An equipment rental firm needs a driverless tow tractor for trains of parts carts in assembly halls. Its customers change every few months. The tractors get bumped, are leaned on and are looked after by people who have never seen them before, so damage must be cheap to put right and a flat battery quick to exchange.

Routes are marked with magnetic tape 50 mm wide and radio tags in the floor. Charging points are pairs of floor contacts 8 mm high, 220 mm apart, and the tractor must use them unattended. The carts have drawbars 50 mm wide that end in an eye 15 mm thick, 70 mm across, with a 28 mm hole. The eye sits 200 mm above the floor, give or take 15 mm, and swings 60° to either side. Carts stand up to 1.7 m high, and people behind them must see the tractor's signals. Halls are dry and heated, with level concrete.

| Need | Target |
|---|---|
| Train on a level floor | 1,300 kg |
| Speed with that train | at least 1.5 m/s |
| Supply, installed power | 24 V, 1.7 kW |
| Work between charges, full train | at least 3 h |
| Stop from top speed, full train | within 2.5 m |
| Length with coupling, width, height | at most 1,700, 1,000, 2,300 mm |
| Turning radius without carts | at most 1,400 mm |
| Ground clearance | at least 20 mm |
| Mass | at most 650 kg |
| Battery exchange | one person, push of at most 100 N |
| Foot on any control | bears 800 N |
| Enclosure, safety | IP20, ISO 3691-4 |
| Works cost at 150 a year | at most €15,000 |

---

**What the train asks**

1. **Pull.** At 3% rolling resistance, 1,300 kg needs 380 N. Pulling away at 0.26 m/s² adds 340 N, so the hitch sees 720 N. I allow 2,400 N for the snatch of a slack train. With about 500 kg of tractor, the tyre must push 1,800 × (0.29 + 0.26) = 1,000 N.

**Turning on the spot, with grip**

2. **Three wheels, the front one driven and steered.** Two front wheels at 45° of lock and 850 mm of wheelbase would sweep the front corner through about 1,680 mm, over the limit. Differential drive needs a second traction motor, gearbox and brake, and its castor would swing round at each reversal. One wheel that steers ±110° turns the tractor about the middle of its rear axle. The nose sensor then sweeps about 1,205 mm. Three wheels always bear, so nothing needs springs.

3. **Lead battery, laid across.** Four 6 V, 210 Ah gel blocks stand in a row 724 mm long, which the width allows. A lithium pack of about 45 kg would cost more and take ballast away: grip falls to about 1,040 N, against 950 N needed. With gel, the centre of mass is estimated at x = 767, so the drive wheel carries 500 × 9.81 × 408/850 = 2,350 N. While pulling away it keeps 2,150 N, and at a friction of 0.6 that grips 1,290 N. The mass limit leaves room for a 12 mm floor plate, whose weight also helps.

**A drive that fits over its own wheel**

4. **Two spur stages.** A 3.8 Nm, 3,000 rpm motor needs about 21:1. One module 2 stage with a 17-tooth pinion would need a wheel 717 mm across. 21:99 and 17:76 give 21.1:1, with the motor above the 230 mm wheel.
   - Speed is 1.71 m/s. Steady towing takes 530 N × 0.115 m = 61 Nm of the 76 Nm rated. Pulling away takes 115 Nm of the 266 Nm peak.
   - At peak, the slow teeth carry 266/0.076 = 3,500 N. Over a 26 mm face that is about 220 MPa at the root, so the gears are case-hardened 16MnCr5.
   - The wheel overhangs its 6207 bearing by 60.5 mm, which puts 2,350 × 125.5/65 = 4,500 N on it, and 7,000 N with a full side load on the tyre.

5. **Steering.** Scrubbing a 75 mm tyre on the spot takes about 0.6 × 2,350 × 0.075/4 = 26 Nm. The bought 400 W gearmotor and an 18:120 ring give 110 Nm and 180°/s. The crossed roller bearing, at 135 kN static, is far stronger than the load asks. Its 115 mm bore lets the motor cables pass down the axis.

6. **Brake.** A spring-applied 8 Nm brake makes 169 Nm at the wheel and 1,470 N at the tyre. Without help from rolling resistance, that slows the train at 0.8 m/s², and at a friction of 0.6 the wheel doesn't lock, as braking presses it down harder.

**Coupling without bending down**

7. **Drop pin and pedal.** A pin lifted by hand would put fingers between tractor and cart. Here a pedal lifts a 25 mm pin by 72 mm, clear of a 55 mm gap. In a 35 mm gap, an eye that arrives 15 mm off would have to give 5 mm, which the brief doesn't promise. The lips flare to 73 mm, so the eye may come 29 mm high or low. A V-shaped backstop of two 20 mm plates meets the eye at every height, centres it and leaves ±70° of swing, or 60° while the pedal is down. The pedal tilts by 42°, so its tread is turned up at the outer end to keep the shoe on. Spring and pin need up to about 100 N on the tread. The eye sets the pin's size: 2,400 N bends it to only about 27 MPa.

**Hard use and quick repair**

8. **Steel low, plastic high.** The skirts, where bumps land, are 4 mm steel on screws. The hood and bands are 4.2 mm vacuum-formed ABS. Injection tools for a hood this size can't be repaid by 150 a year, and hand-laid laminate costs hours on each one.

9. **The drive lifts out.** The whole steered unit hangs from a 15 mm bridge, held by six M10 bolts and two dowels on three pads. The bridge isn't welded, so the frame's distortion doesn't reach the bearing.

10. **The battery rolls out to the right.** Four screws free the sill; the door then drops out and the hood stays on. Catch screws stop the tray 330 mm out, when its middle is still inside the last roller at 400 mm.

**Seeing, signalling and charging**

11. **Sensors.** The scanner looks through the skirt's slot at 91.5 mm. The guide sensor and tag reader hang in floor openings, with their undersides 25 mm above ground. The signal tower's lowest tier is at about 1,955 mm, above the carts. Whether people close behind a long train still see it must be worked out from the carts' lengths.

12. **Charging.** An actuator lowers two sprung brass shoes by 30 mm. A sensor must see their holder raised before the tractor travels.

13. **Cables.** Motor, brake and encoder leads hang in a free arch of 0.67 m between a fixed and a turning gland. Full lock twists them 165° a metre, or 174° at the stop pins. They must bear 180°, which the cable maker has still to confirm. The front sensors' leads run in clips on the right bridge cheek. Battery leads lie in a loop, so that the plug can be drawn.

**Making**

- Frame: laser-cut S235, located by tenons and welded; bridge pads tapped and reamed afterwards, the bridge milled where the bearing seats.
- Skirts, console, doors, plates: laser-cut, then bent or rolled where needed.
- Hood and bands: vacuum-formed, trimmed, drilled in a jig.
- Gear case and cover: milled 6061. Shafts and gears: turned, toothed where needed, ground.
- Hitch plates: laser-cut S355; the pin's holes reamed in line after welding.
- Lidar cup: printed. Corner lenses: milled acrylic.
- Bought: motors, brake, wheels, bearings, rails, batteries, drives, sensors, controls.

**Assembly**

1. Weld and coat the frame; fit rear wheels, collector and hitch.
2. Build the drive unit on the bench, lower it onto the pads, bolt it down and add the steering gearmotor.
3. Fit floor sensors and scanner, roll in the battery, then fit the power plate.
4. Bolt on the finished console; lay the cables and swing the steering fully.
5. Fit bands, skirts and hood, then doors, and last the sills.

**Check against the brief**

- Train 1,300 kg: met by calculation, 1,290 N of grip for 1,000 N. Below a friction of about 0.47, as on oil, the wheel slips.
- Speed: met, 1.71 m/s.
- Supply and power: met; 24 V, 1.2 + 0.4 + about 0.1 kW.
- Three hours: to be tested. 80% of 5.0 kWh at about 1.13 kW gives 3.5 h, if the blocks yield their 210 Ah at 47 A; their maker's discharge curve must show it.
- Stop: to be tested; 1.8 m at 0.8 m/s², which leaves 0.4 s for the reaction.
- Size: met; about 1,545 long over nose sensor and jaws, 877 wide over side sensors, 2,075 high.
- Turning radius: met, about 1,205 mm.
- Clearance: met on new tyres, 25 mm under floor sensors and gear case; the tag reader, out on the right, sinks 1.1 mm for each millimetre that the drive tyre loses and 0.5 mm for each that the right rear one loses, so every tyre must be changed before it has lost 3 mm.
- Coupling height and swing: swing met, ±70°; height met by calculation. Eyes up to 15 mm off lie between 177.5 and 222.5 mm above the floor, and the gap runs from 173 to 228 mm. Losing 3 mm from the rear tyres lowers it by 4 mm, and from the drive tyre raises it by 1 mm, so the eye still goes in freely.
- Mass: to be weighed; estimated at 500 kg, and thick plate may bring it to 550.
- Battery push: to be tested; about 40 N estimated for 140 kg on rollers. One person also needs a roller trolley 70 mm high to take the tray, which isn't designed yet.
- Foot load: to be tested. At the tread's outer end, 800 N puts 190 MPa in the S355 pedal at its pivot hole, but the overhung pivot screw needs proof: its bending must be worked out, and its free end held too if the M8 thread can't bear it.
- Unattended charging: to be tested; the shoes suit contacts 8 mm high and 220 mm apart, but the guidance must stop the tractor over them.
- IP20 and ISO 3691-4: both missed as yet, and to be tested once mended. The floor's vents, 80 mm wide, let in IP20's 12.5 mm ball, so live parts need covers of their own; the phase lugs and the charging shoes' lugs have none yet. Safety is missed until a dead tractor's brake can be opened from outside.
- Cost: not costed; parts and hours must be priced before release. Lead battery, formed ABS, tenoned laser-cut plate and a bought steering gearmotor serve it.

One trade-off remains. The large bent sheets need their edges brushed by hand.

**A brake shut in under the hood**

With dead controls, the brake's hand lever is reached only after the hood comes off, too late for someone whom the tractor has pinned. Before the tractor is released for use, it must be possible to open the brake by hand from outside, without tools or power, and the brake must shut again as soon as the hand lets go. The model doesn't have this outside release. Still to be worked out are the pull's place, force and travel, its way to a lever that turns ±110° with the wheel, so that steering alone never opens the brake, and a brake whose lever doesn't latch.

design.py (build123d, millimetres) builds the pieces and their assembly, and ends with product, the parts list, where each made piece names the folder of its shop programs. Its other words: bodies: what moves as one, the first standing still; joins: how the copies of a body hold; joints: a tree, each at 0 in the pose drawn; stops: copies that meet at the end of a range; loops: pins that close a linkage; couples: gears, screws, belts and cables; rolls: how it runs on the floor; springs: their two ends; cables: drawn only; order: each copy with the way it comes from, and how far; show: about six seconds of the product at work; along: threaded on before the wire is fixed; carries: the load of its use; yearly: how many are made in a year; spec: the ratings, loads, sizes and flows of such a product; drives: what moves each axis; unit: two parts of one bought reducer or screw. Part 1 of 6:

FILE: design.py
"""Driverless tow tractor for parts-cart trains. x runs rearward from the nose; the left side is -y."""

import functools
import math

from build123d import *


# ---------------------------------------------------------------- axes
STEER_X = 325  # steering axis
REAR_X = STEER_X + 850  # rear axle
TRACK = 680
HITCH_X = 1465
STEER_RANGE, HITCH_RANGE = 110, 70  # each way
SIDES = (-1, 1)  # left, right

# ---------------------------------------------------------------- skin
SKIRT_Y, SKIRT_T, SKIRT_Z = 435, 4, 30  # half width, plate, lower edge
INSIDE_Y = SKIRT_Y - SKIRT_T
SLOT_Z = (75, 108)  # scanner slot
BELT_Z = 363  # seam between hood and band
LEAN = 2  # the flanks lean in
WALL = 4.2
SEAM = 1
FAN = (730, 0, 60)  # the skin's ribs fan out from here
RIBS = [  # angle above the tail, radius on the centre line, fall of the crown, fall of the shoulder
    (180, 725, 55, 60), (168, 733, 54, 60), (156, 747, 52, 58), (143, 752, 43, 54), (130, 758, 32, 52), (117, 774, 24, 50),
    (104, 798, 17, 49), (91, 821, 13, 48), (78, 828, 11, 47), (65, 810, 10, 46), (52, 773, 9, 45), (39, 725, 8, 43),
    (26, 671, 7, 38), (13, 635, 6, 31), (0, 621, 6, 26)]
RIB_ROOT = 120
SHOULDER_W, SHOULDER_R, CREASE_R = 50, 50, 20
DOOR_X = (520, 900)
BAY_X, BAY_L = sum(DOOR_X) / 2, DOOR_X[1] - DOOR_X[0]
DOOR_T, DOOR_TOP, DOOR_RETURN = 2, 375, 18
DOOR_SLOT, DOOR_PLAY = (280, 4), 0.8  # for the door's tongue, between hood and lintel; beside the tongue and over the shoulders
DOOR_SWING, DOOR_DROP = 1, 15  # degrees, to clear the floor's edge; down, to clear the hood
DOOR_NOTCH, FLOOR_NOTCH = (120, 13), 25  # for the fingers, in the door's foot and the floor's edge; behind the sill
DOOR_PAD, DOOR_PAD_X = (8, 40, 3), 110  # foam, at tongue and foot, against rattle
REAR_BAND_Z = 140  # lower edge, behind the skirt
BAND_SCREW_X, BAND_SCREW_Z = 50, (210, 274, 338)  # from the door's edge
HOOD_SCREW_X, HOOD_SCREW_Z = (BAY_X - 158, BAY_X + 158), 377
BRACKET_T, BRACKET_H = 2, 40  # angles bonded inside the tails of bands and hood
BAND_BRACKETS, BAND_BRACKET, BRACKET_SLOT = [(1266, 184), (1226, 320)], (50, 32), (13, 22)  # places; width, foot; slot, from the skin
HOOD_BRACKET_X, HOOD_BRACKET, FORK_SLOT, FORK_MOUTH = 1180, (60, 26), (22, 6.4), (8, 14)  # width, foot; depth and width of slot and mouth
HOOD_PIN, HOOD_PIN_AT, DECK_EAR_Y = (6, 16), (HOOD_BRACKET_X + 16, 402), 413
NOTCH_X, NOTCH_Y, NOTCH_R = 1044, 391, 96  # the console's way through the hood
LIDAR_ANGLE, LIDAR_WINDOW = 132.5, (124, 92, 22)  # length, width, corner
SPOT_ANGLE, SPOT_LEAD_X = 100, 46
SPOT_LEAD_FALL, SPOT_LEAD_SLOPE = 1.4, 3.7  # of the crown, under the lead's grommet
DISPLAY_ANGLE, DISPLAY_FACE, RECESS_DEPTH, RECESS_DRAFT, RECESS_R = 88.5, (184, 208, 10), 20, 30, (10, 4)  # radii at rim and floor
DISPLAY_WINDOW = (162, 186, 8)  # in the recess's floor
REFLECTOR_AT, REFLECTOR = (1238, 238), (60, 3)
SONAR_ANGLE = 172.5
NOSE_R, NOSE_FLAT, CORNER_R = 1500, 6, 60  # front skirt in plan
NOSE_HALF = math.degrees(math.asin((SKIRT_Y - CORNER_R) / math.hypot(NOSE_R - CORNER_R, NOSE_FLAT)) - math.atan2(NOSE_FLAT, NOSE_R - CORNER_R))
WING_Z, WING_Y, WING_R = 174, 125, 20  # top, inner end, tip
WING_SLOPE, WING_TOP_R = (65, 10), 8  # its top edge falls toward the tip
STEP_R, HUMP_R = 45, 10  # blends in the skirts' edges
SKIRT_TOP, WING_STEP_X, SLOT_END_X = 150, (385, 443), (118, 177)
SILL_TOP, SILL_END = 60, (1060, 82)  # its raised end lies in a notch of the rear skirt
TAIL_X, TAIL_R, TAIL_GAP = 1355, 36, 110  # rear skirt: end, corner, half the gap for the hitch
HUMP = [(1045, SKIRT_TOP), (1078, 193), (1205, 193), (1234, 156)]  # over the rear wheel
SIDE_SONAR = (1294, 79)
TAB_SCREWS = [(x, z) for x in (984, 1017) for z in (65, 97)]
FRONT_SKIRT_SCREWS, SILL_SCREWS = (125, 500), (BAY_X - 176, BAY_X + 176)
REAR_SKIRT_SCREWS = (1300,)

# ---------------------------------------------------------------- frame
FLOOR_Z, FLOOR_T = 33, 12
FLOOR_TOP, FLOOR_MID = FLOOR_Z + FLOOR_T, FLOOR_Z + FLOOR_T / 2
WELL_D = 350
FLOOR_VENT, FLOOR_VENT_Y = (170, 80, 20), (-220, 0, 220)  # air leaves under the battery
TENON, PLAY = (40, 10), 0.2  # length, depth in the floor; plug-welded from below
BULKHEAD_TENONS, CHEEK_TENONS, TAIL_TENONS, FORK_TENONS, DECK_TENON_X = (-300, 0, 300), (190, 410, 480), (-200, 200), (-60, 60), 10
BULKHEAD_T, BULKHEAD_R, BULKHEAD_FLANGE, FLANGE_Z = 6, 8, 66, (60, 352)
CHEEK_T, CHEEK_Y, CHEEK_X = 8, 190, 150
BRIDGE_Z, BRIDGE_T, BRIDGE_W = 439, 15, 420
BRIDGE_TOP = BRIDGE_Z + BRIDGE_T
FRAME_TOP = BRIDGE_Z - 2  # the bridge touches its three pads only, so that the welded frame can't warp it
BRIDGE_PAD, BRIDGE_PAD_X, PAD_BOLTS, PAD_DOWEL = (90, 36, 20), 205, [(s * 30, -3) for s in SIDES], (0, -3)
BRIDGE_HOLES = [(x, y) for x in (-60, 100) for y in (-160, 160)]  # hold it on the mill
LIFT_EYE, LIFT_EYE_D, LIFT_EAR_D = (340, 462), 26, 60  # for shackles, once the hood is off
FRAME_LUG, LUG_TENON, LUG_REACH = (36, 30), 20, 24  # length and width; from the wall to its screw
CHEEK_NOSE = [(49, 300), (40, 260), (31, 180), (31, 120)]  # backs the nose band and the skirt's wing
SCANNER_WAY, SONAR_WAY, WAY_D = (105, 295), (85, 148), 36  # for the leads
LINTEL = (20, 25)  # height, depth
DECK_T, DECK_Y = 8, 388
DECK_Z = BELT_Z - DECK_T
TAIL_PLATE_X, TAIL_PLATE_T = 1308, 12
TAIL_FACE = TAIL_PLATE_X + TAIL_PLATE_T
REAR_BAY_X = DOOR_X[1] + BULKHEAD_T
TAB_X, TAB_TOP = (968, 1033), 113
MAIN_SWITCH_AT, MAIN_SWITCH_D, MAIN_SWITCH_SCREWS = (200, 280), 56, [(s * 42, 0) for s in SIDES]  # in the tail plate, in the open
CHARGE_SOCKET_AT, CHARGE_SOCKET, CHARGE_SOCKET_SCREWS = (-190, 240), (44, 45), [(s * 36, 0) for s in SIDES]  # likewise; diameter and depth of its body
CHARGE_PINS = {"plus": (12, 0), "minus": (-12, 0), "pilot": (0, 12)}

# ---------------------------------------------------------------- cable clips and glands
CLIP_T, CLIP_W, CLIP_REACH = 1.2, 10, {4: 10, 10: 13}  # P-clips: band, width, from cable to screw
LOOM_X, LOOM_Z, SIDE_LEAD_Z, CROSS_LEAD_Z = 490, 80, 335, 400
LOOM_CLIPS = [((200, LOOM_Z), 90), ((420, LOOM_Z), 90), ((LOOM_X, 250), 180)]  # on the bridge's cheek: place, way to the screw
SIDE_CLIPS = [((SIDE_SONAR[0], 200), 180), ((1087, SIDE_LEAD_Z), -90)]  # on the outer wheel cheeks
CROSS_CLIPS = [((s * 120, CROSS_LEAD_Z), -90) for s in SIDES]  # behind the rear bulkhead
GLAND_T, GLAND_X, GLAND_Y, GLAND_Z = 3, (646, 672, 712), (-78, 112), 520  # ahead of the traction drive: foot, web and end; width; height
GLAND_ROW_X = 692  # 68 ahead of the drive's terminals and 48 above them: room for a lug and a bend, and for a torque wrench from above
GLAND_SCREWS = [(655, y) for y in (-60, 94)]
GLANDS = {"U": (16, -58), "V": (16, -22), "W": (16, 14), "brake switch": (12, 44), "brake": (12, 70), "encoder": (12, 96)}  # thread, y
GLAND_H = {16: 25, 12: 22}
TUBE_GLAND, TUBE_GLAND_BORE, TUBE_LEAD_R = (32, 36, 36), 26, 8  # thread, flats, height; bore; the circle of its insert's holes
TUBE_LEADS = {"U": (8, 270), "V": (8, 198), "W": (8, 342), "brake switch": (4, 136), "brake": (5, 92), "encoder": (5, 45)}  # diameter, angle in the insert
ARCH_Z, ARCH_R = 740, 130  # 0.67 m hang free between the glands: full lock twists them 165 degrees a metre, and they bear 180

# ---------------------------------------------------------------- drive unit; u runs left from the wheel's middle
WHEEL_D, WHEEL_W, WHEEL_HUB = 230, 75, 60
WHEEL_Z = WHEEL_D / 2
END_PLATE_T, END_SCREWS = 5, [(0, s * 10) for s in SIDES]  # two screws, so that neither can unwind
FAST_M, FAST_TEETH = 1.5, (21, 99)
SLOW_M, SLOW_TEETH = 2, (17, 76)
BACKLASH = 0.08  # off each tooth
LAY_X = SLOW_M * sum(SLOW_TEETH) / 2  # above the wheel's axis
MOTOR_X = LAY_X + FAST_M * sum(FAST_TEETH) / 2
DRIVE_RATIO = FAST_TEETH[1] / FAST_TEETH[0] * SLOW_TEETH[1] / SLOW_TEETH[0]
CASE_U, SEAT_U, SLOW_FLOOR_U, MOTOR_U, FAST_FLOOR_U, SPLIT_U, COVER_U = 42, 52, 69, 75, 99, 118, 140
CASE_W, CASE_FOOT, CASE_HEAD, CASE_R = 180, -90, 270, (25, 8)  # its top corners pass under the steering pinion
SLOW_ROOM, FAST_ROOM, PINION_ROOM = 162, 158, 52  # diameters of the gear pockets
MOTOR_SIDE, MOTOR_FLANGE, MOTOR_PILOT, MOTOR_PCD, MOTOR_TAIL_U = 110, 12, 95, 130, -60  # 110 servo flange
MOTOR_POCKET, MOTOR_POCKET_R = 116, 11
MOTOR_SCREWS = [(MOTOR_X + a * MOTOR_PCD / 8 ** 0.5, b * MOTOR_PCD / 8 ** 0.5) for a in SIDES for b in SIDES]
COVER_SCREWS = [(x, s * y) for x, y in ((-72, 68), (46, 79), (150, 78), (228, 76)) for s in SIDES]
COVER_DOWELS = [(-52, 79), (190, -79)]
# The first dowel places the cover in a reamed hole; the second only clocks it, in a slot that points at the first and takes up 0.5 of their distance either way.
COVER_DOWEL_FIT, COVER_SLOT = 6.03, (7, 13)  # hole and slot across; the slot's length and depth
COVER_SLOT_ANGLE = math.degrees(math.atan2(COVER_DOWELS[0][1] - COVER_DOWELS[1][1], COVER_DOWELS[0][0] - COVER_DOWELS[1][0]))
COVER_RELIEFS = [(0, 42, 18), (LAY_X, 38, 17), (MOTOR_X, 30, 6)]  # place, diameter, depth
PLUG_X = 145
COVER_SINK, COVER_DOWEL_DEPTH, CASE_DOWEL_DEPTH, CASE_BOLT_DEPTH = 6.5, 12, 14, 24
LAY_RELIEF = (38, 2)  # under the layshaft's inner ring
CASE_BOLTS = [(s * 70, u) for u in (58, 102) for s in SIDES]  # along the vehicle, u
CASE_DOWELS = [(s * 32, 80) for s in SIDES]
B6207, B6205, B6204 = (35, 72, 17), (25, 52, 15), (20, 47, 14)
END_FLOAT = 0.2  # in the cover's seats, so that its screws don't load the bearings
SEAL = (40, 62, 7)
SLOW_GEAR_U, FAST_GEAR_U = (71, 97), (102, 116)
KEYS = {14: (5, 5, 3, 2.3), **dict.fromkeys((19, 20, 22), (6, 6, 3.5, 2.8)), 35: (10, 8, 5, 3.3)}  # DIN 6885: width, height, depth in shaft, in hub
WHEEL_KEY, GEAR_KEY, LAY_KEY, PINION_KEY, BRAKE_KEY = (35, 0, 50), (35, 83.5, 28), (22, 107, 16), (14, 109, 14), (19, -77, 18)  # shaft, middle, length
# The two big gears are shrunk on, 0.03 and 0.02 tight, which alone carries 340 and 100 N m against peaks of 266 and 63; two keys each back it up.
# With the gears at 150 C, under their tempering heat, and the shafts out of dry ice, they slide over the keys with 0.05 and 0.03 of play.
TWIN_KEYS, GEAR_HUB_U = (0, 180), 98
CLIP_GROOVE = (33, GEAR_HUB_U, 1.6)  # DIN 471, 35 mm
WHEEL_SHAFT = [(0, -29), (34.98, -29), (34.98, 30), (40, 30), (40, SEAT_U), (35.01, SEAT_U), (35.01, 101.5), (31, 101.5), (31, SPLIT_U), (25.01, SPLIT_U),
               (25.01, 133), (0, 133)]
LAYSHAFT = [(0, 55), (20.01, 55), (20.01, SLOW_FLOOR_U), (26, SLOW_FLOOR_U), (26, 70.5), (38, 70.5), (38, 98), (22.02, 98), (22.02, 116), (20.01, 116), (20.01, 132),
            (0, 132)]
WHEEL_GEAR = [(34.98, SLOW_FLOOR_U), (46, SLOW_FLOOR_U), (46, SLOW_GEAR_U[0]), (156, SLOW_GEAR_U[0]), (156, SLOW_GEAR_U[1]), (46, SLOW_GEAR_U[1]), (46, GEAR_HUB_U),
              (34.98, GEAR_HUB_U)]
LAY_GEAR = [(22, 98), (38, 98), (38, FAST_GEAR_U[0]), (151.5, FAST_GEAR_U[0]), (151.5, FAST_GEAR_U[1]), (22, FAST_GEAR_U[1])]
MOTOR_PINION = [(14, 101), (34.5, 101), (34.5, 117), (14, 117)]
GEAR_HOLES = (47, 6, 24)  # lightening holes: radius, count, diameter
BRAKE_D, BRAKE_L, BRAKE_PCD, BRAKE_FLANGE, BRAKE_DISC, BRAKE_PLATE = 103, 49.8, 90, 7, 7, 6
BRAKE_AIR = 0.2
BRAKE_LEVER = (34, 125)  # the hand release: from the flange, reach
BRAKE_COIL = BRAKE_FLANGE + BRAKE_DISC + BRAKE_AIR + BRAKE_PLATE
BRAKE_SWITCH, BRAKE_SWITCH_ANGLE, BRAKE_PLUNGER = (12, 20, 18), -35, (3, 4)  # on the magnet's rim, over a tab of the armature
ENCODER_SCREW_Y, ENCODER_FLAT = 30, 4

# ---------------------------------------------------------------- steering
STEER_M, STEER_TEETH, STEER_GEARBOX = 2.5, (18, 120), 15
STEER_RATIO = STEER_GEARBOX * STEER_TEETH[1] / STEER_TEETH[0]
PINION_R, PINION_ANGLE = STEER_M * sum(STEER_TEETH) / 2, 39
RING_Z = WHEEL_Z + CASE_HEAD
SLEW_BORE, SLEW_D, SLEW_B, SLEW_PITCH, SLEW_INNER_PCD, SLEW_OUTER_PCD, SLEW_SINK = 115, 240, 28, 178, 139, 217, 8.6
SLEW_BOLTS = (12, 15)  # count, first angle
RING_T, RING_SEAT, RING_FLOOR, RING_BORE, RING_BOLT_SEAT = 25, 22, 20, 60, 9
STEERING_RING = [(RING_BORE, 0), (305, 0), (305, RING_T), (SLEW_D + 0.15, RING_T), (SLEW_D + 0.15, RING_SEAT), (192, RING_SEAT), (192, RING_FLOOR),
                 (RING_BORE, RING_FLOOR)]
SLEW_Z = RING_Z + RING_SEAT
SPOT_FACE, BRIDGE_BORE, SEAT_PIN_AT = (170, 1), 86, (SLEW_INNER_PCD / 2, 0)  # milled flat under the bridge
SEAT_T = BRIDGE_Z + SPOT_FACE[1] - SLEW_Z - SLEW_B
BEARING_SEAT = [(60, -6), (SLEW_BORE - 0.04, -6), (SLEW_BORE - 0.04, 0), (164, 0), (164, SEAT_T), (BRIDGE_BORE - 0.06, SEAT_T), (BRIDGE_BORE - 0.06, SEAT_T + 5),
                (60, SEAT_T + 5)]
TUBE_Z, TUBE_FLANGE, TUBE_PCD, TUBE_BORE, TUBE_L, TUBE_THREAD = RING_Z + RING_FLOOR, 6, 76, 30.5, 73, 14
CABLE_TUBE = [(48, -4), (RING_BORE - 0.06, -4), (RING_BORE - 0.06, 0), (92, 0), (92, TUBE_FLANGE), (46, TUBE_FLANGE), (46, BRIDGE_TOP - TUBE_Z),
              (39.98, BRIDGE_TOP - TUBE_Z), (39.98, TUBE_L), (TUBE_BORE, TUBE_L), (TUBE_BORE, 4)]
STEERING_PINION = [(20, 0), (50, 0), (50, 27), (36, 27), (36, 48), (20, 48)]
PINION_Z, STEER_KEY, PINION_PLATE = RING_Z + 4, (20, -41, 36), (28, 3)  # the plate clamps it up against the shaft's shoulder
OUTPUT_END, OUTPUT_THREAD = PINION_Z + 1 - BRIDGE_TOP, 16  # M6, DIN 332 D
GEARBOX_PILOT, GEARBOX_PCD, GEARBOX_FLANGE, GEARBOX_H, STEER_MOTOR_PCD, STEER_MOTOR_L = 60, 100, 10, 105, 70, 118
STOP_PIN, SWITCH_HOLE, SWITCH_REACH, SWITCH_L, SWITCH_TAIL = (12, 40), 12.5, 6, 38, 8
STOP_R, STOPS, SWITCHES = 133, (-58, 58), (-66, 66)  # degrees from the tail
ANGLE_RING_D, READER_SCREWS = 81.5, [(s * 10, 54) for s in SIDES]

# ---------------------------------------------------------------- rear wheels and hitch
REAR_D, REAR_W, REAR_HUB, AXLE_D = 200, 50, 60, 25
WHEEL_SPACER = (25, 35, 2)  # on each inner ring, so that nothing that turns meets a cheek
FORK = REAR_HUB + 2 * WHEEL_SPACER[2] + 1  # between a wheel's cheeks
KEEPER_T, KEEPER_SCREWS = 5, [(s * 20, 24) for s in SIDES]
AXLE_GROOVE = (19, FORK + 2 * CHEEK_T + 2, KEEPER_T + 0.5)
REAR_AXLE = [(0, 0), (AXLE_D - 0.04, 0), (AXLE_D - 0.04, 96), (0, 96)]
HITCH_T, HITCH_W, JAW_END = 12, 208, 1515
HITCH_BACK_Z, JAW_Z = (115, 430), (161, 228, 410)
JAW_ROOT, MOUTH_Z = TAIL_FACE + HITCH_T, (JAW_Z[0] + HITCH_T + JAW_Z[1]) / 2
FLARE, FLARE_ANGLE = 9, 20  # on each lip: the mouth opens from 55 to 73
EYE_D, BACKSTOP_T, BACKSTOP_FOOT, EYE_PLAY = 70, 20, 90, 1.5  # two such plates, one on the other, meet the eye at every height
HITCH_BOLTS = [(s * y, z) for s in SIDES for y, z in ((62, 138), (31, 335))]
PIN_D, PIN_Z = 25, JAW_Z[0] - 2
PIN_NECK = JAW_Z[2] + HITCH_T - PIN_Z
HITCH_PIN = [(0, 0), (PIN_D - 6, 0), (PIN_D - 0.2, 4), (PIN_D - 0.2, PIN_NECK), (34, PIN_NECK), (34, PIN_NECK + 8), (0, PIN_NECK + 8)]
PEDAL_Z, PEDAL_END, PEDAL_H, PEDAL_T = 288, -385, 28, 10
PEDAL_Y, PEDAL_SWING, POST_X, POST_W = -80, 42, 1476, 36
PEDAL_R, PEDAL_HEEL, PEDAL_SHIM, PIVOT_L = 8, 135, 1.5, 12
PIN_LIFT = -PEDAL_Y * math.tan(math.radians(PEDAL_SWING))
PIN_SHIFT = math.hypot(PEDAL_Y, PIN_LIFT) + PEDAL_Y  # of the cross pin along the pedal
CROSS_PIN, PIN_GUIDE_X, PIN_GUIDE = (10, 70), HITCH_X - 32, (36, 8)  # the guide's width and thickness
TIP_RISE = JAW_Z[2] - PEDAL_Z - PEDAL_R  # the pedal's tip stops under the top jaw
PEDAL_TIP = PEDAL_R + (TIP_RISE - (PEDAL_H / 2 - PEDAL_R) * math.cos(math.radians(PEDAL_SWING))) / math.sin(math.radians(PEDAL_SWING))
TREAD, TREAD_LIP = (130, 30, 4), 15
HITCH_SPRING = dict(wire=2.5, outer=33, active_coils=10, free_length=138, fitted_length=JAW_Z[2] - PEDAL_Z - 9)
DRAWBAR = (430, 50, 15)
EYE_HOLE, FORK_BOLT_HOLE = 28, 17

# ---------------------------------------------------------------- charging collector, for floor contacts 8 high
COLLECTOR_X, COLLECTOR_STROKE, ROD_Y, ROD_D, ROD_L = 985, 30, 190, 16, 135
GUIDE_ROD = [(0, 0), (ROD_D - 0.1, 0), (ROD_D - 0.1, ROD_L), (0, ROD_L)]
HOLDER, HOLDER_Z, HOLDER_SEAT = (80, 420, 40), 90, 25
HOLDER_SCREW = (10, 25)  # ISO 7379: its shoulder seats on the actuator's rod, so that the acetal carries no preload
HOLDER_SINK = HOLDER[2] - HOLDER_SCREW[1]
SHOE, SHOE_Y, SHOE_Z, SHOE_SCREW_X, SHOE_TRAVEL = (80, 50, 15), 110, 30, 26, 18  # the contacts take 8 of it, at 46 N: they may lie 7 low or 10 high
SHOE_TOP = SHOE_Z + SHOE[2]
POST_STOP = HOLDER_Z - SHOE_TOP - SHOE_TRAVEL
SHOE_POST = [(0, -13), (11.9, -13), (11.9, 0), (22, 0), (22, POST_STOP), (16, POST_STOP), (16, 95), (0, 95)]
LUG_TURN, ROD_SLOT = 55, 2  # the leads leave beside the yoke; the acetal holder grows with heat, from its middle toward both rods
SHOE_SPRING = dict(wire=1.2, outer=14, active_coils=11, free_length=62, fitted_length=HOLDER_Z - SHOE_TOP)
YOKE_T, YOKE_Z, ACTUATOR_SCREWS = 8, FLOOR_TOP + ROD_L, [(0, s * 32) for s in SIDES]
ROD_END = HOLDER_Z + HOLDER[2] - YOKE_Z - YOKE_T  # of the actuator's rod, from its flange
ROD_INSIDE = COLLECTOR_STROKE + 25
UP_SENSOR_AT, UP_SENSOR_L, UP_SENSOR_GAP = (0, 68), 60, 2  # it sees a bolt's head on the holder for the top 2 of the stroke only

# ---------------------------------------------------------------- battery and power plate
RUNNER, RUNNER_T, RUNNER_X, RUNNER_SCREW_Y = (30, 852, 20), 2, 130, 275  # roller rails; their ends stop the doors' feet
ROLLER, ROLLER_PITCH, ROLLER_COUNT, ROLLER_TOP = (22, 24), 50, 17, 25
TRAY_T, TRAY_H, TRAY_L, TRAY_Z = 3, 107, 790, FLOOR_TOP + ROLLER_TOP  # it rolls out through the right door
TRAY_HALF, TRAY_WING_END, TRAY_LEAD_IN = BAY_L / 2 - 1.5, 20, (10, 40)  # its wings run between the bulkheads, under the guides
TRAY_GUIDE, GUIDE_SCREW_Y, CATCH_Y = (25, TRAY_L, 20), (-300, 0, 300), 355  # the wings meet the catch screws 330 out, before it can tip
TRAY_GUIDE_X, TRAY_GUIDE_Z = (BAY_L - TRAY_GUIDE[0]) / 2, TRAY_Z + TRAY_H + TRAY_T + 2 + TRAY_GUIDE[2] / 2
TRAY_END_T, HAND_SLOT, HAND_SLOT_Z = 6, (130, 34), 160
BLOCK, POLE_X, POLE_H = (322, 178, 227), 125, 6
BLOCK_ROOM = 4  # on every side of a block, which comes 2 over or under and swells; foam, squeezed by a third, packs it
BLOCK_PITCH = BLOCK[1] + BLOCK_ROOM
TRAY_PAD, TRAY_PAD_Z, BLOCK_SPACER = (50, 690, 6), 60, (50, 160, 6)
BLOCK_Z = TRAY_Z + TRAY_T
POLE_Z = BLOCK_Z + BLOCK[2] + POLE_H
LINK_T, LINK_W, LINK_HUMP = 3, 28, (60, 15, 100)  # the braid's slack: half length, height, radius
STRAP_W, STRAP_SCREW_Y, STRAP_END = 90, 383, 392
STRAP_PAD, STRAP_GAP = (50, 690, 12), 8  # foam, squeezed by a third: 170 to 350 N on each block
STRAP_RIB, STRAP_RIB_L = (30, 2), 720  # square tube, stitch-welded on: the strap bows 0.6 of the foam's 4
STRAP_LEAD_X = 26
STRAP_CLIPS = [((STRAP_LEAD_X, y), 0) for y in (-180, 0)]  # for the plus lead
BOOT_WALL, BOOT_H, BOOT_GRIP, POLE_FUSE, THERMISTOR_AT = 2, 16, 0.5, (72, 34, 24), (75, 90)
PLATE_T, PLATE_TOP, PLATE_W, PLATE_FLANGE, PLATE_GAP, PLATE_LUG_Y = 3, 400, 720, 36, 3, 338
BATTERY_PLUG, PLUG_SCREW_Y = (765, 300), 35  # under the plate, within reach of the right door
CONNECTOR, CONNECTOR_FOOT, PLUG_NOSE, PLUG_L, PLUG_PITCH = (70, 56, 25), 5, (25, 48, 17), 60, 12
PLUG_GRIP = 0.06
PLATE_GROMMET, PLATE_GROMMET_D = (841, BATTERY_PLUG[1]), 50
EAR, EAR_T, PORT_H, TERMINAL_THREAD = 12, 3, 12, 16
HUB_PORTS = ("nose sonar", "tag reader", "scanner", "guide sensor", "right switch", "left switch", "left sonar", "right sonar", "data trunk", "hood", "safety trunk")
SAFETY_PORTS = ("contactor 1", "pendant", "back stop", "contactor 2", "top stop", "key", "charge plug", "charge contactor", "reset", "traction torque off",
                "brake", "board supply", "supply", "brake switch", "board", "speed and angle", "collector up", "release", "hub", "steering torque off")
COMPUTER_PORTS = ("drive bus", "board", "left speaker", "panel", "hub", "aerial", "right speaker", "pendant")
UNITS = {  # size, and the terminals and sockets on the face
    "Traction drive": ((150, 170, 55), {**{core: (-50, GLANDS[core][1]) for core in "UVW"}, "bus in": (0, -60), "torque off": (0, -15), "encoder": (0, 30),
                                        "plus": (25, -60), "minus": (55, -45), "aux": (50, 20), "bus out": (25, 65)}),
    "Steering drive": ((110, 110, 40), {"motor": (-35, -30), "encoder": (-35, 0), "torque off": (0, -35), "bus out": (0, -5), "angle": (0, 30), "bus in": (35, -35),
                                        "supply": (35, 40)}),
    "Encoder splitter": ((70, 70, 30), {"speed in": (10, -22), "speed out": (22, 0), "angle in": (-22, 22), "angle out": (-22, 0), "safety": (10, 22)}),
    "Sensor hub": ((190, 60, 25), {name: (30 * (k // 2) - 75, 30 * (k % 2) - 15) for k, name in enumerate(HUB_PORTS)}),
    "Fuse block": ((90, 110, 35), {"plus in": (32, 40), "minus": (-2, 40), "minus in": (-22, 12), "aux": (-32, -14), "charge minus": (32, 0), "plus": (-30, -40),
                                   "socket minus": (30, -40)}),
    "Charge fuses": ((90, 30, 30), {"shoes": (-30, 0), "battery": (0, 0), "socket": (30, 0)}),
    "Battery monitor": ((80, 90, 35), {"minus in": (25, 32), "minus out": (5, 2), "sensor": (0, 32), "bus": (-25, 32), "key": (-25, -32), "supply": (25, -25),
                                       "controls": (-25, 0)}),
    "Steering fuse": ((30, 70, 25), {"in": (0, -20), "out": (0, 20)}),
    "Contactor": ((80, 50, 75), {"a": (25, 0), "b": (-25, 0), "coil and mirror": (0, 16)}),
    "Precharge resistor": ((70, 30, 20), {"a": (-20, 0), "b": (20, 0)}),
    "Converter": ((100, 140, 45), {"in": (25, 0), "out": (-25, 50)}),
    "Safety controller": ((170, 110, 65), {name: (23 * (k // 3 - 3), 36 * (k % 3 - 1)) for k, name in enumerate(SAFETY_PORTS)}),
    "Vehicle computer": ((190, 120, 55), {name: (40 * (k // 2) - 60, 70 * (k % 2) - 35) for k, name in enumerate(COMPUTER_PORTS)}),
    "Hood box": ((60, 116, 25), {"spot": (-15, 0), "lidar": (-15, 36), "display": (15, 0), "harness": (15, -36)})}
POWER_UNITS = {"Traction drive": [(810, 0)], "Steering drive": [(590, 145)], "Encoder splitter": [(700, 165)], "Sensor hub": [(630, 270)],
               "Fuse block": [(830, -175)], "Battery monitor": [(725, -165)], "Contactor": [(820, -295), (695, -295), (840, 160)],
               "Precharge resistor": [(595, -295)], "Converter": [(590, -165)], "Steering fuse": [(768, 160)], "Charge fuses": [(838, 232)]}

# ---------------------------------------------------------------- floor sensors and scanner
SCANNER_X, SCANNER_BODY, SCANNER_WINDOW, SCANNER_SCREWS = 100, (102, 130, 87), 57, [(x, y) for x in (-14, 26) for y in (-45, 45)]
SCANNER_TOP = sum(SLOT_Z) / 2 + SCANNER_WINDOW / 2 + SCANNER_BODY[2]  # the scan plane lies in the middle of the slot
SCANNER_PLUG = (5, 0)
SHELF_X, SHELF_T, SHELF_FLANGE, SHELF_GAP, SHELF_LUG_X = (66, 148), 4, 26, 4, 107
# The shelf stands on four jack screws, clamped on each between two nuts on spherical washers. The lower nuts level the scan plane: 3 degrees either way
# in pitch, at 0.23 a flat, and 1 in roll.
SHELF_LUG_W, SHELF_SCREW_PITCH, SHELF_HOLE, SPHERICAL_WASHER = 72, 42, 7.5, (6.4, 12, 4)
SHELF_LUG_Z = SCANNER_TOP - 32
SONAR_BARREL, M12_STUB, SONAR_PLUG = {"nose": 11, "side": 26}, 8, (25, 28)  # inside the skin; the angled plug's height and reach
SENSOR_PLATE_T, SENSOR_H = 3, 20
GUIDE_AT, GUIDE_SIZE, GUIDE_LEAD_Y = (92, 0), (30, 170), 70
TAG_AT, TAG_SIZE = (270, 305), (80, 80)

# ---------------------------------------------------------------- console; x and z from the foot of its front face
CONSOLE_X, CONSOLE_D, CONSOLE_Y, CONSOLE_H, CONSOLE_R, SHEET = 1050, 235, 385, 705, 90, 2
CONSOLE_RETURN, BASE_T = 32, 6
LID_TOP = CONSOLE_H + SHEET
CONSOLE_BOLTS = [(x, s * 275) for x in (60, 190) for s in SIDES]
BACK_SCREWS = [(s * 367, z) for s in SIDES for z in (50, 350, 660)]
BACK_BUTTONS = {"stop": (-270, 620), "key": (-170, 620), "reset": (-100, 620), "brake release": (40, 620)}
LENS_SIDE, LENS_Z, LENS_H, LENS_PROUD, LENS_R = 115, 657, 53, 2.5, 8
LAMP_AT, LENS_ROOM, LENS_SCREWS = (62, 62), (64, 45), [(102, 28), (28, 102)]  # from the console's corner
GRILLE_X, SPEAKER_Z, FAN_Z = 162, 503, 384
SPEAKER_GRILLE, FAN_GRILLE = ((22, 34, 46), 9, 116), ((24, 38), 9, 90)  # the slots' distances from the middle, width; the circle round them
SPEAKER_PITCH, FAN_PITCH, RIM_T = 81.5, 82.5, 4
PULL_AT, PULL, PULL_CUT, PULL_SCREW = (185, 637), (54, 120), (36, 90), 53
COWL, COWL_Z = (35, 260, 86), 569
OUTLET_SLOT, OUTLET_PITCH, OUTLET_COUNT = (50, 8), 14, 16  # too narrow for a finger
# The fans blow in. Three quarters of their air goes on through these slots into the hood, past the drives and the battery, and out through the floor;
# with the fans off, the upper row vents the crown.
HOOD_VENT_Z, HOOD_VENT_COUNT = (50, 365), 24
GROMMETS = [(y, 107) for y in (-130, -60, 60, 130)]
PENDANT_Y, PENDANT_STOP_Z, HOLSTER_Z, HOLSTER, SOCKET_AT = 228, 26, 557, (42, 64, 45), (-215, 502)
PANEL_AT, PANEL, PANEL_CUT = (118, -58), (180, 380), (140, 340)
PANEL_SCREWS = [(PANEL_AT[0] + a * 80, PANEL_AT[1] + b * 180) for a in SIDES for b in SIDES]
STOP_AT, AERIAL_AT, MAST_AT = (110, 185), (95, 240), (172, -305)
MAST_D, MAST_WALL, MAST_H, FOOT_PCD, FOOT_SET_Z = 25, 2.5, 857, 35, (24, 46)
MAST_SINK, MAST_SEAT, MAST_HOLE = 148, MAST_D + 0.4, 26  # it runs on through the lid into a step
STEP_Y, STEP_Z, STEP_T = -270, 565, 3
MAST_FOOT = [(MAST_SEAT, 0), (46, 0), (46, 58), (MAST_SEAT, 58)]
RACK_X, RACK_Y, RACK_Z, RACK_T = 28, 230, (160, 484), 3  # the controls' plate
RACK_UNITS = {"Safety controller": [(-115, 250)], "Vehicle computer": [(110, 250)]}
BOARD, BOARD_AT, BOARD_LIFT = (160, 100, 1.6), (0, 430), 10
BOARD_HOLES = [(a * 74, b * 44) for a in SIDES for b in SIDES]
BOARD_PLUGS = {"supply": (-55, -36), "safety": (-22, -36), "computer": (14, -36), "collector": (50, -36),
               "left fan": (-56, 36), "left lamp": (-32, 36), "tower": (-2, 36), "right lamp": (32, 36), "right fan": (56, 36)}

# ---------------------------------------------------------------- fittings on the hood
SPOT_D, SPOT_L, SPOT_PIVOT, SPOT_T, PAD_T = 92, 125, (-22, 66), 3, 2
SPOT_AIM = 10  # turned up on its pivot from the crown's slope
CUP_DEPTH, CUP_WALL, CUP_RIM, LIDAR_SCREWS = 56, 3, 14, [(-22, s * 20) for s in SIDES]
DISPLAY_H, DISPLAY_RIM, DISPLAY_PORT, CLAMP_W, CLAMP_Y = 38, 9, (58, 0), 70, 100
GASKET_T, GASKET_GAP = 2, 1.4  # foam, free and squeezed
DISPLAY_SINK = RECESS_DEPTH - GASKET_GAP - DISPLAY_RIM
BOND = 0.15  # glue line

# ---------------------------------------------------------------- standard sizes
PITCH = {3: 0.5, 4: 0.7, 5: 0.8, 6: 1, 8: 1.25, 10: 1.5, 12: 1.75}
CORE = {3: 2.5, 4: 3.3, 5: 4.2, 6: 5, 8: 6.8, 10: 8.5, 12: 10.2}
CLEAR = {3: 3.4, 4: 4.5, 5: 5.5, 6: 6.6, 8: 9, 10: 11, 12: 13.5}
CAP_HEAD = {3: (5.5, 2.5), 4: (7, 3), 5: (8.5, 4), 6: (10, 5), 8: (13, 6), 10: (16, 8), 12: (18, 10)}  # ISO 4762: head, key
BUTTON_HEAD = {4: (7.6, 2.2, 2.5), 5: (9.5, 2.75, 3), 6: (10.5, 3.3, 4), 8: (14, 4.4, 5)}  # ISO 7380: head, height, key
HEX_HEAD = {6: (10, 4), 8: (13, 5.3)}  # ISO 4017: flats, height
BUTTON_HOLE = 22.3  # IEC 60947-5-1
BARREL = [(0, -47), (20, -47), (20, -14), (22, -14), (22, 0)]  # of a button or lamp: contact block and thread
TAP_DEPTH = {3: 7, 4: 12, 5: 12, 6: 17, 8: 17}  # blind threads
M18_HOLE = 18.5  # sensors, aerial and socket
CLINCH = {4: (5.4, 7.9, 2), 5: (6.4, 8.7, 2), 6: (8.7, 11, 4)}  # self-clinching nuts: hole, body, height
STUD_HOLE, CLINCH_HOLE = 4, CLINCH[4][0]  # M4
WASHER_T = 1.6  # ISO 7089, M6 and M8
# Each M8 joint that carries current has a plain washer and on it a conical one, DIN 6796, whose 0.2 of spring keeps 9 kN on as the copper settles.
CONTACT_WASHER, CONICAL_WASHER = (8.4, 18, 1.5), (8.4, 18, 2)
CONTACT_STACK = LINK_T + CONTACT_WASHER[2] + CONICAL_WASHER[2]
BREAK = 0.5  # lead-in on turned and bored edges
EDGE_BREAK, BRUSHED_BREAK = 0.3, 0.2  # on laser-cut edges that a hand meets: milled on flat pieces, brushed on bent ones
UP, DOWN = (Align.CENTER, Align.CENTER, Align.MIN), (Align.CENTER, Align.CENTER, Align.MAX)
X, Y, Z = Vector(1, 0, 0), Vector(0, 1, 0), Vector(0, 0, 1)
CUT = Mode.SUBTRACT


# ================================================================ shared features
def facing(point, normal, x_dir=None):
    return Location(Plane(point, x_dir=x_dir, z_dir=normal))


def polar(radius, angle):
    return radius * math.cos(math.radians(angle)), radius * math.sin(math.radians(angle))


def bolt_circle(pcd, count, start=0):
    return [polar(pcd / 2, start + k * 360 / count) for k in range(count)]


def square(pitch):
    return [(a * pitch / 2, b * pitch / 2) for a in SIDES for b in SIDES]


def clip_screws(clips, d):
    return [(x + polar(CLIP_REACH[d], way)[0], y + polar(CLIP_REACH[d], way)[1]) for (x, y), way in clips]


def lifted(points, z):
    return [(x, y, z) for x, y in points]


def turned(angles):
    return [Rot(0, 0, angle) for angle in angles]


def broken(profile, size=BREAK):
    """A turned profile of (diameter, z) corners, with its square outside corners chamfered."""
    corners, out = [Vector(d / 2, z) for d, z in profile], []
    for a, b, c in zip(corners[-1:] + corners, corners, corners[1:] + corners[:1]):
        before, after = (b - a).normalized(), (c - b).normalized()
        out += [b - before * size, b + after * size] if b.X > 0 and before.cross(after).Z > 0.99 else [b]
    return [(2 * p.X, p.Y) for p in out]


def half_section(profile):
    with BuildSketch(Plane.XZ) as section:
        Polygon(*[(d / 2, z) for d, z in profile], align=None)
    return section.sketch


def blind_hole(d, depth):
    """A drilled hole that runs down from z = 0 and ends in the drill's point."""
    with BuildPart() as hole:
        revolve(half_section([(0, -depth - d / 2 * math.tan(math.radians(20))), (d, -depth), (d, 0), (0, 0)]), Axis.Z)
    return hole.part


def tapped_hole(d, depth=None):
    depth = depth or TAP_DEPTH[d]
    with BuildPart() as hole:
        add(blind_hole(CORE[d], depth + 3 * PITCH[d]))
        Cylinder(d / 2, depth, align=DOWN)
    return hole.part


def bore(d, depth):
    """A seat that runs down from z = 0, with its lead-in."""
    with BuildPart() as seat:
        revolve(half_section([(0, -depth), (d, -depth), (d, -BREAK), (d + 2 * BREAK, 0), (0, 0)]), Axis.Z)
    return seat.part


def strip(points, t, radii, plane=Plane.XY):
    """Section of a bent sheet: one face runs through the points, and the metal lies to its left."""
    path = [Vector(p) for p in points]
    radii = radii if isinstance(radii, tuple) else (radii,) * (len(path) - 2)
    lefts = [Z.cross((b - a).normalized()) for a, b in zip(path, path[1:])]
    other = [p + (m + n) * (t / (1 + m.dot(n))) for p, m, n in zip(path, lefts[:1] + lefts, lefts + lefts[-1:])]
    with BuildSketch() as section:
        Polygon(*[(p.X, p.Y) for p in path + other[::-1]], align=None)
        for k, r in enumerate(radii, 1):
            outer, inner = (path[k], other[k]) if lefts[k - 1].cross(lefts[k]).Z > 0 else (other[k], path[k])
            fillet(section.vertices().sort_by_distance(inner)[0], r)
            fillet(section.vertices().sort_by_distance(outer)[0], r + t)
    return plane * section.sketch


def cut_edges(part, t, opening=lambda wire: False):
    """The square edges round the outline of a bent sheet, on both of its faces, and round those openings that are asked for."""
    beside = {}
    for face in part.faces():
        for edge in face.edges():
            beside.setdefault(edge, []).append(face)
    broad = [face for face in part.faces() if face.area > 0.55 * t * face.outer_wire().length]
    edges = [edge for face in broad for wire in (face.outer_wire(), *filter(opening, face.inner_wires())) for edge in wire.edges()]
    return [edge for edge in edges if beside[edge][0].normal_at(edge @ 0.5).dot(beside[edge][-1].normal_at(edge @ 0.5)) < 0.9]


def brushed(part, t, **which):
    """A bent sheet with its edges broken. It is too large for the tumbler, so that is done at the bench, with a flap wheel and brush."""
    with BuildPart() as piece:
        add(part)
        chamfer(cut_edges(piece.part, t, **which), BRUSHED_BREAK)
    return piece.part


def teeth(module, count):
    """Outline of a 20 degree wheel, a tooth on +x; each flank is an arc through three points of the involute."""
    pitch_r = module * count / 2
    base_r, root_r, tip_r = pitch_r * math.cos(math.radians(20)), pitch_r - 1.25 * module, pitch_r + 1.05 * module

    def half(r):
        roll, at_pitch = math.acos(min(base_r / r, 1)), math.radians(20)
        return math.degrees((math.pi * module / 2 - BACKLASH) / (2 * pitch_r) + math.tan(at_pitch) - at_pitch - math.tan(roll) + roll)

    start = max(base_r, root_r)
    radii = [start + (tip_r - start) * f for f in (0, 0.45, 1)]
    with BuildLine() as tooth:
        for s in SIDES:
            ThreePointArc(*[polar(r, s * half(r)) for r in radii])
            if start > root_r:
                Line(polar(root_r, s * half(start)), polar(start, s * half(start)))
        Line(polar(tip_r, -half(tip_r)), polar(tip_r, half(tip_r)))
        Line(polar(root_r, half(start)), polar(root_r, 360 / count - half(start)))
    with BuildSketch() as wheel:
        make_face([edge.rotate(Axis.Z, k * 360 / count) for k in range(count) for edge in tooth.edges()])
    return wheel.sketch


def hub_keyway(shaft):
    with BuildPart() as way:
        Box(shaft / 2 + KEYS[shaft][3], KEYS[shaft][0], 400, align=(Align.MIN, Align.CENTER, Align.CENTER))
    return way.part


def shaft_keyway(shaft, middle, length):
    with BuildPart() as way:
        with BuildSketch(Plane.YZ.offset(shaft / 2 - KEYS[shaft][2])):
            with Locations((0, middle)):
                SlotOverall(length, KEYS[shaft][0], rotation=90)
        extrude(amount=KEYS[shaft][1])
    return way.part


# ================================================================ skin
def flank(z):
    return INSIDE_Y - (z - SLOT_Z[1]) * math.tan(math.radians(LEAN))


def on_flank(x, z, side, inset=0):
    """A place on a flank: z points out of it and y up it."""
    return facing((x, side * flank(z), z), (0, side * math.cos(math.radians(LEAN)), math.sin(math.radians(LEAN))), (-side, 0, 0)) * Pos(0, 0, -inset)


def behind_flank(x, z, side):
    """A level place on the glue line inside a flank: y points inward."""
    return facing((x, side * (flank(z) - WALL - BOND), z), Z, -side * X)


def rib(angle, r, crown, shoulder, wall):
    c, s = polar(1, angle)
    edge, crease = r - crown, r - crown - shoulder
    wide, root = flank(FAN[2] + crease * s), flank(FAN[2] + RIB_ROOT * s)
    with BuildSketch(Plane(FAN, x_dir=(c, 0, s), z_dir=(-s, 0, c))) as section:
        with BuildLine():
            Polyline((edge, wide - SHOULDER_W), (crease, wide), (RIB_ROOT, root), (RIB_ROOT, -root), (crease, -wide), (edge, SHOULDER_W - wide))
            ThreePointArc((edge, SHOULDER_W - wide), (r, 0), (edge, wide - SHOULDER_W))
        make_face()
        fillet([v for v in section.vertices() if abs(v.X - edge) < 0.01], SHOULDER_R)
        fillet([v for v in section.vertices() if abs(v.X - crease) < 0.01], CREASE_R)
        if wall:
            offset(amount=-wall, kind=Kind.INTERSECTION)
    return section.sketch.face().outer_wire()


@functools.cache
def skin(wall=0):
    """The body's outer shape, or the room inside a wall."""
    return Solid.make_loft([rib(*row, wall) for row in RIBS])


@functools.cache
def skin_shell():
    with BuildPart() as shell:
        add(skin())
        add(skin(WALL), mode=CUT)
    return shell.part


@functools.cache
def on_crown(angle):
    """A place on the skin's centre line: z points out of it and x toward the tail."""
    c, s = polar(1, angle)
    point, normal = max(skin().find_intersection_points(Axis(FAN, (c, 0, s))), key=lambda hit: (hit[0] - Vector(FAN)).dot(Vector(c, 0, s)))
    slope = round(math.degrees(math.atan2(normal.X, normal.Z)), 1)
    return Location((point.X, 0, point.Z), (0, slope, 0))


def recess(wall=0):
    """The dish that the display lies in, or what it takes from the room inside a wall."""
    (length, width, corner), draft = DISPLAY_FACE, math.radians(RECESS_DRAFT)
    with BuildPart() as dish:
        for z in (-RECESS_DEPTH - wall, 2):
            grow = RECESS_R[1] + wall / math.cos(draft) + (z + RECESS_DEPTH) * math.tan(draft)
            with BuildSketch(Plane(on_crown(DISPLAY_ANGLE)).offset(z)):
                RectangleRounded(length + 2 * grow, width + 2 * grow, corner + grow)
        loft(ruled=True)
        fillet(dish.faces().sort_by(Axis.Z)[0].edges(), RECESS_R[1] + wall)
    return dish.part

@functools.cache
def hood_form(wall=0):
    """The hood's outer shape, or the room inside a wall."""
    with BuildPart() as form:
        add(skin(wall))
        add(recess(wall), mode=CUT)
        fillet([edge for face in form.faces() for rim in face.inner_wires() for edge in rim.edges()], RECESS_R[0] - wall)
    return form.part


def hood_windows():
    """Places and sizes; they lie on slopes and are cut straight down."""
    ledge = on_crown(DISPLAY_ANGLE) * Pos(0, 0, -RECESS_DEPTH - WALL / 2)
    return [(Pos(at.position), (round(length * math.cos(math.radians(at.orientation.Y))), width, corner))
            for at, (length, width, corner) in ((on_crown(LIDAR_ANGLE), LIDAR_WINDOW), (ledge, DISPLAY_WINDOW))]


def hood_screws():
    return [on_flank(x, HOOD_SCREW_Z, s) for s in SIDES for x in HOOD_SCREW_X]


def band_screws(x, sides=SIDES):
    return [on_flank(x, z, s) for s in sides for z in BAND_SCREW_Z]


def make_hood():
    with BuildPart() as hood:
        add(hood_form())
        add(hood_form(WALL), mode=CUT)
        split(bisect_by=Plane.XY.offset(BELT_Z))
        with BuildSketch():
            with Locations((NOTCH_X, 0)):
                RectangleRounded(600, 2 * NOTCH_Y, NOTCH_R, align=(Align.MIN, Align.CENTER))
        extrude(amount=1000, mode=CUT)
        for place, window in hood_windows():
            with BuildSketch(Plane(place)):
                RectangleRounded(*window)
            extrude(amount=70, both=True, mode=CUT)
        with Locations(on_crown(SPOT_ANGLE), on_crown(SPOT_ANGLE) * Pos(SPOT_LEAD_X, 0)):  # spot lamp's bolt and lead
            Cylinder(CLEAR[8] / 2, 30, mode=CUT)
        with Locations(*hood_screws()):
            Cylinder(CLEAR[6] / 2, 20, mode=CUT)
    return hood.part


def make_nose_band():
    with BuildPart() as band:
        add(skin_shell())
        split(bisect_by=Plane.XY.offset(BELT_Z - SEAM), keep=Keep.BOTTOM)
        split(bisect_by=Plane.XY.offset(SLOT_Z[1]))
        split(bisect_by=Plane.YZ.offset(DOOR_X[0]), keep=Keep.BOTTOM)
        with Locations(*band_screws(DOOR_X[0] - BAND_SCREW_X)):
            Cylinder(CLEAR[6] / 2, 20, mode=CUT)
        with Locations(on_crown(SONAR_ANGLE)):
            Cylinder(M18_HOLE / 2, 20, mode=CUT)
    return band.part


def make_left_rear_band():
    with BuildPart() as band:
        add(skin_shell())
        split(bisect_by=Plane.XY.offset(BELT_Z - SEAM), keep=Keep.BOTTOM)
        split(bisect_by=Plane.XY.offset(REAR_BAND_Z))
        split(bisect_by=Plane.YZ.offset(DOOR_X[1]))
        split(bisect_by=Plane.XZ.offset(NOTCH_Y))
        with Locations(*band_screws(DOOR_X[1] + BAND_SCREW_X, [-1])):
            Cylinder(CLEAR[6] / 2, 20, mode=CUT)
    return band.part


def make_right_rear_band():
    with BuildPart() as band:
        mirror(make_left_rear_band(), Plane.XZ)
    return band.part


def skin_angle(width, foot):
    """Its leg leans with the flank."""
    with BuildPart() as angle:
        extrude(strip([polar(BRACKET_H, 90 - LEAN), (0, 0), (foot, 0)], BRACKET_T, BRACKET_T, Plane.YZ), width / 2, both=True)
    return angle.part


def make_band_bracket():
    """Bolted down on a lug, by a socket on an extension; the slot sets the band flush with the hood."""
    with BuildPart() as bracket:
        add(skin_angle(*BAND_BRACKET))
        with BuildSketch():
            SlotCenterPoint((0, sum(BRACKET_SLOT) / 2), (0, BRACKET_SLOT[1]), CLEAR[6] + 0.4)
        extrude(amount=BRACKET_T, mode=CUT)
    return bracket.part


def make_hood_bracket():
    """Lies on the deck, and its fork takes the pin as the hood is pushed back home. A fork at each end makes it serve both sides."""
    half, y = HOOD_BRACKET[0] / 2, round(behind_flank(0, BELT_Z, 1).position.Y - HOOD_PIN_AT[1], 1)
    (deep, wide), (lead_in, mouth) = FORK_SLOT, FORK_MOUTH
    with BuildPart() as bracket:
        add(skin_angle(*HOOD_BRACKET))
        with BuildSketch():
            with Locations((half, y)):
                SlotOverall(2 * deep, wide)
                Polygon((-lead_in, -wide / 2), (0, -mouth / 2), (0, mouth / 2), (-lead_in, wide / 2), align=None)
            mirror(about=Plane.YZ)
        extrude(amount=BRACKET_T, mode=CUT)
    return bracket.part


def door_heights():
    """Foot, shoulders and top, from the hood's screws."""
    return (FLOOR_TOP - HOOD_SCREW_Z + (WALL + DOOR_T) * math.sin(math.radians(LEAN))) / math.cos(math.radians(LEAN)), -LINTEL[0] / 2 - DOOR_PLAY, DOOR_TOP - HOOD_SCREW_Z


def door_pads():
    """Two that bear on the sill, two on the lintel."""
    low, _, high = door_heights()
    return [facing((s * DOOR_PAD_X, y, z), way, Y) for y, z, way in ((low + DOOR_PAD[0], 0, Z), (high - DOOR_PAD[0] / 2, -DOOR_T, -Z)) for s in SIDES]


def make_battery_door():
    """Stands on the floor behind the sill, its tongue loose behind the hood. With the sill off, the fingers draw its foot 5 out by the notch, and it slides
    down past the floor's edge; the hood stays on. Origin: level with the hood's screws."""
    half, (low, shoulder, high) = BAY_L / 2 - SEAM, door_heights()
    with BuildPart() as door:
        extrude(strip([(half, -DOOR_RETURN), (half, 0), (-half, 0), (-half, -DOOR_RETURN)], DOOR_T, DOOR_T, Plane.XZ.offset(-shoulder)), shoulder - low, dir=-Y)
        with BuildSketch():
            with Locations((0, shoulder)):
                RectangleRounded(DOOR_SLOT[0] - 2 * DOOR_PLAY, 2 * (high - shoulder), 5)
        extrude(amount=-DOOR_T)
        with Locations(*[(s * half, low, 0) for s in SIDES]):  # the returns stop short of the floor
            Box(4 * DOOR_T, 2 * DOOR_DROP, 3 * DOOR_RETURN, mode=CUT)
        with BuildSketch():
            with Locations((0, low)):
                SlotOverall(DOOR_NOTCH[0], 2 * DOOR_NOTCH[1])
        extrude(amount=-DOOR_T, mode=CUT)
    return door.part


def wing_tip():
    (run, fall), low = WING_SLOPE, SLOT_Z[1]
    corners = {(run, WING_Z): STEP_R, (0, WING_Z - fall): WING_TOP_R, (0, low): WING_R}
    with BuildSketch() as tip:
        Polygon(*corners, (2 * run, low), (2 * run, WING_Z), align=None)
        for corner, radius in corners.items():
            fillet(tip.vertices().sort_by_distance((*corner, 0))[0], radius)
    return tip.sketch


def front_skirt_as_cut():
    centre, radial = Vector(NOSE_R, 0), Vector(-1, 0).rotate(Axis.Z, -NOSE_HALF)
    along, tip = Vector(radial.Y, -radial.X), wing_tip()
    with BuildPart() as skirt:
        with BuildSketch(Plane.XY.offset(SKIRT_Z)):
            with BuildLine():
                for inset in (0, SKIRT_T):
                    start = centre + radial * (NOSE_R - inset)
                    corner = start + along * NOSE_FLAT
                    end = Vector((corner - radial * (CORNER_R - inset)).X, SKIRT_Y - inset)
                    RadiusArc((inset, 0), start, NOSE_R - inset)
                    Line(start, corner)
                    RadiusArc(corner, end, CORNER_R - inset)
                    Line(end, (DOOR_X[0], SKIRT_Y - inset))
                Line((0, 0), (SKIRT_T, 0))
                Line((DOOR_X[0], SKIRT_Y), (DOOR_X[0], INSIDE_Y))
            make_face()
        extrude(amount=WING_Z - SKIRT_Z)
        with BuildSketch(Plane.XZ) as side:
            Polygon((-5, SLOT_Z[0]), (SLOT_END_X[1], SLOT_Z[0]), (SLOT_END_X[0], SLOT_Z[1]), (-5, SLOT_Z[1]), align=None)
            Polygon((-5, WING_Z), (WING_STEP_X[0], WING_Z), (WING_STEP_X[1], SKIRT_TOP), (DOOR_X[0], SKIRT_TOP), (DOOR_X[0], BELT_Z), align=None)
            fillet([v for v in side.vertices() if round(v.X) in (SLOT_END_X[0], *WING_STEP_X)], STEP_R)
            with Locations(*[(x, FLOOR_MID) for x in FRONT_SKIRT_SCREWS]):
                Circle(CLEAR[6] / 2)
        extrude(amount=-SKIRT_Y, mode=CUT)
        toward_tip = Vector(-1, 0).rotate(Axis.Z, -math.degrees(math.asin(WING_Y / NOSE_R)))
        with BuildSketch(Plane(centre + toward_tip * NOSE_R, x_dir=(toward_tip.Y, -toward_tip.X), z_dir=-toward_tip)):
            with Locations((WING_SLOPE[0] + WING_R, (SLOT_Z[1] + WING_Z) / 2)):
                Rectangle(2 * WING_Y, WING_Z - SLOT_Z[1] + 2, align=(Align.MAX, Align.CENTER))
            add(tip, mode=CUT)
        extrude(amount=30, both=True, mode=CUT)
        mirror(about=Plane.XZ)
    return skirt.part


def make_front_skirt():
    return brushed(front_skirt_as_cut(), SKIRT_T)
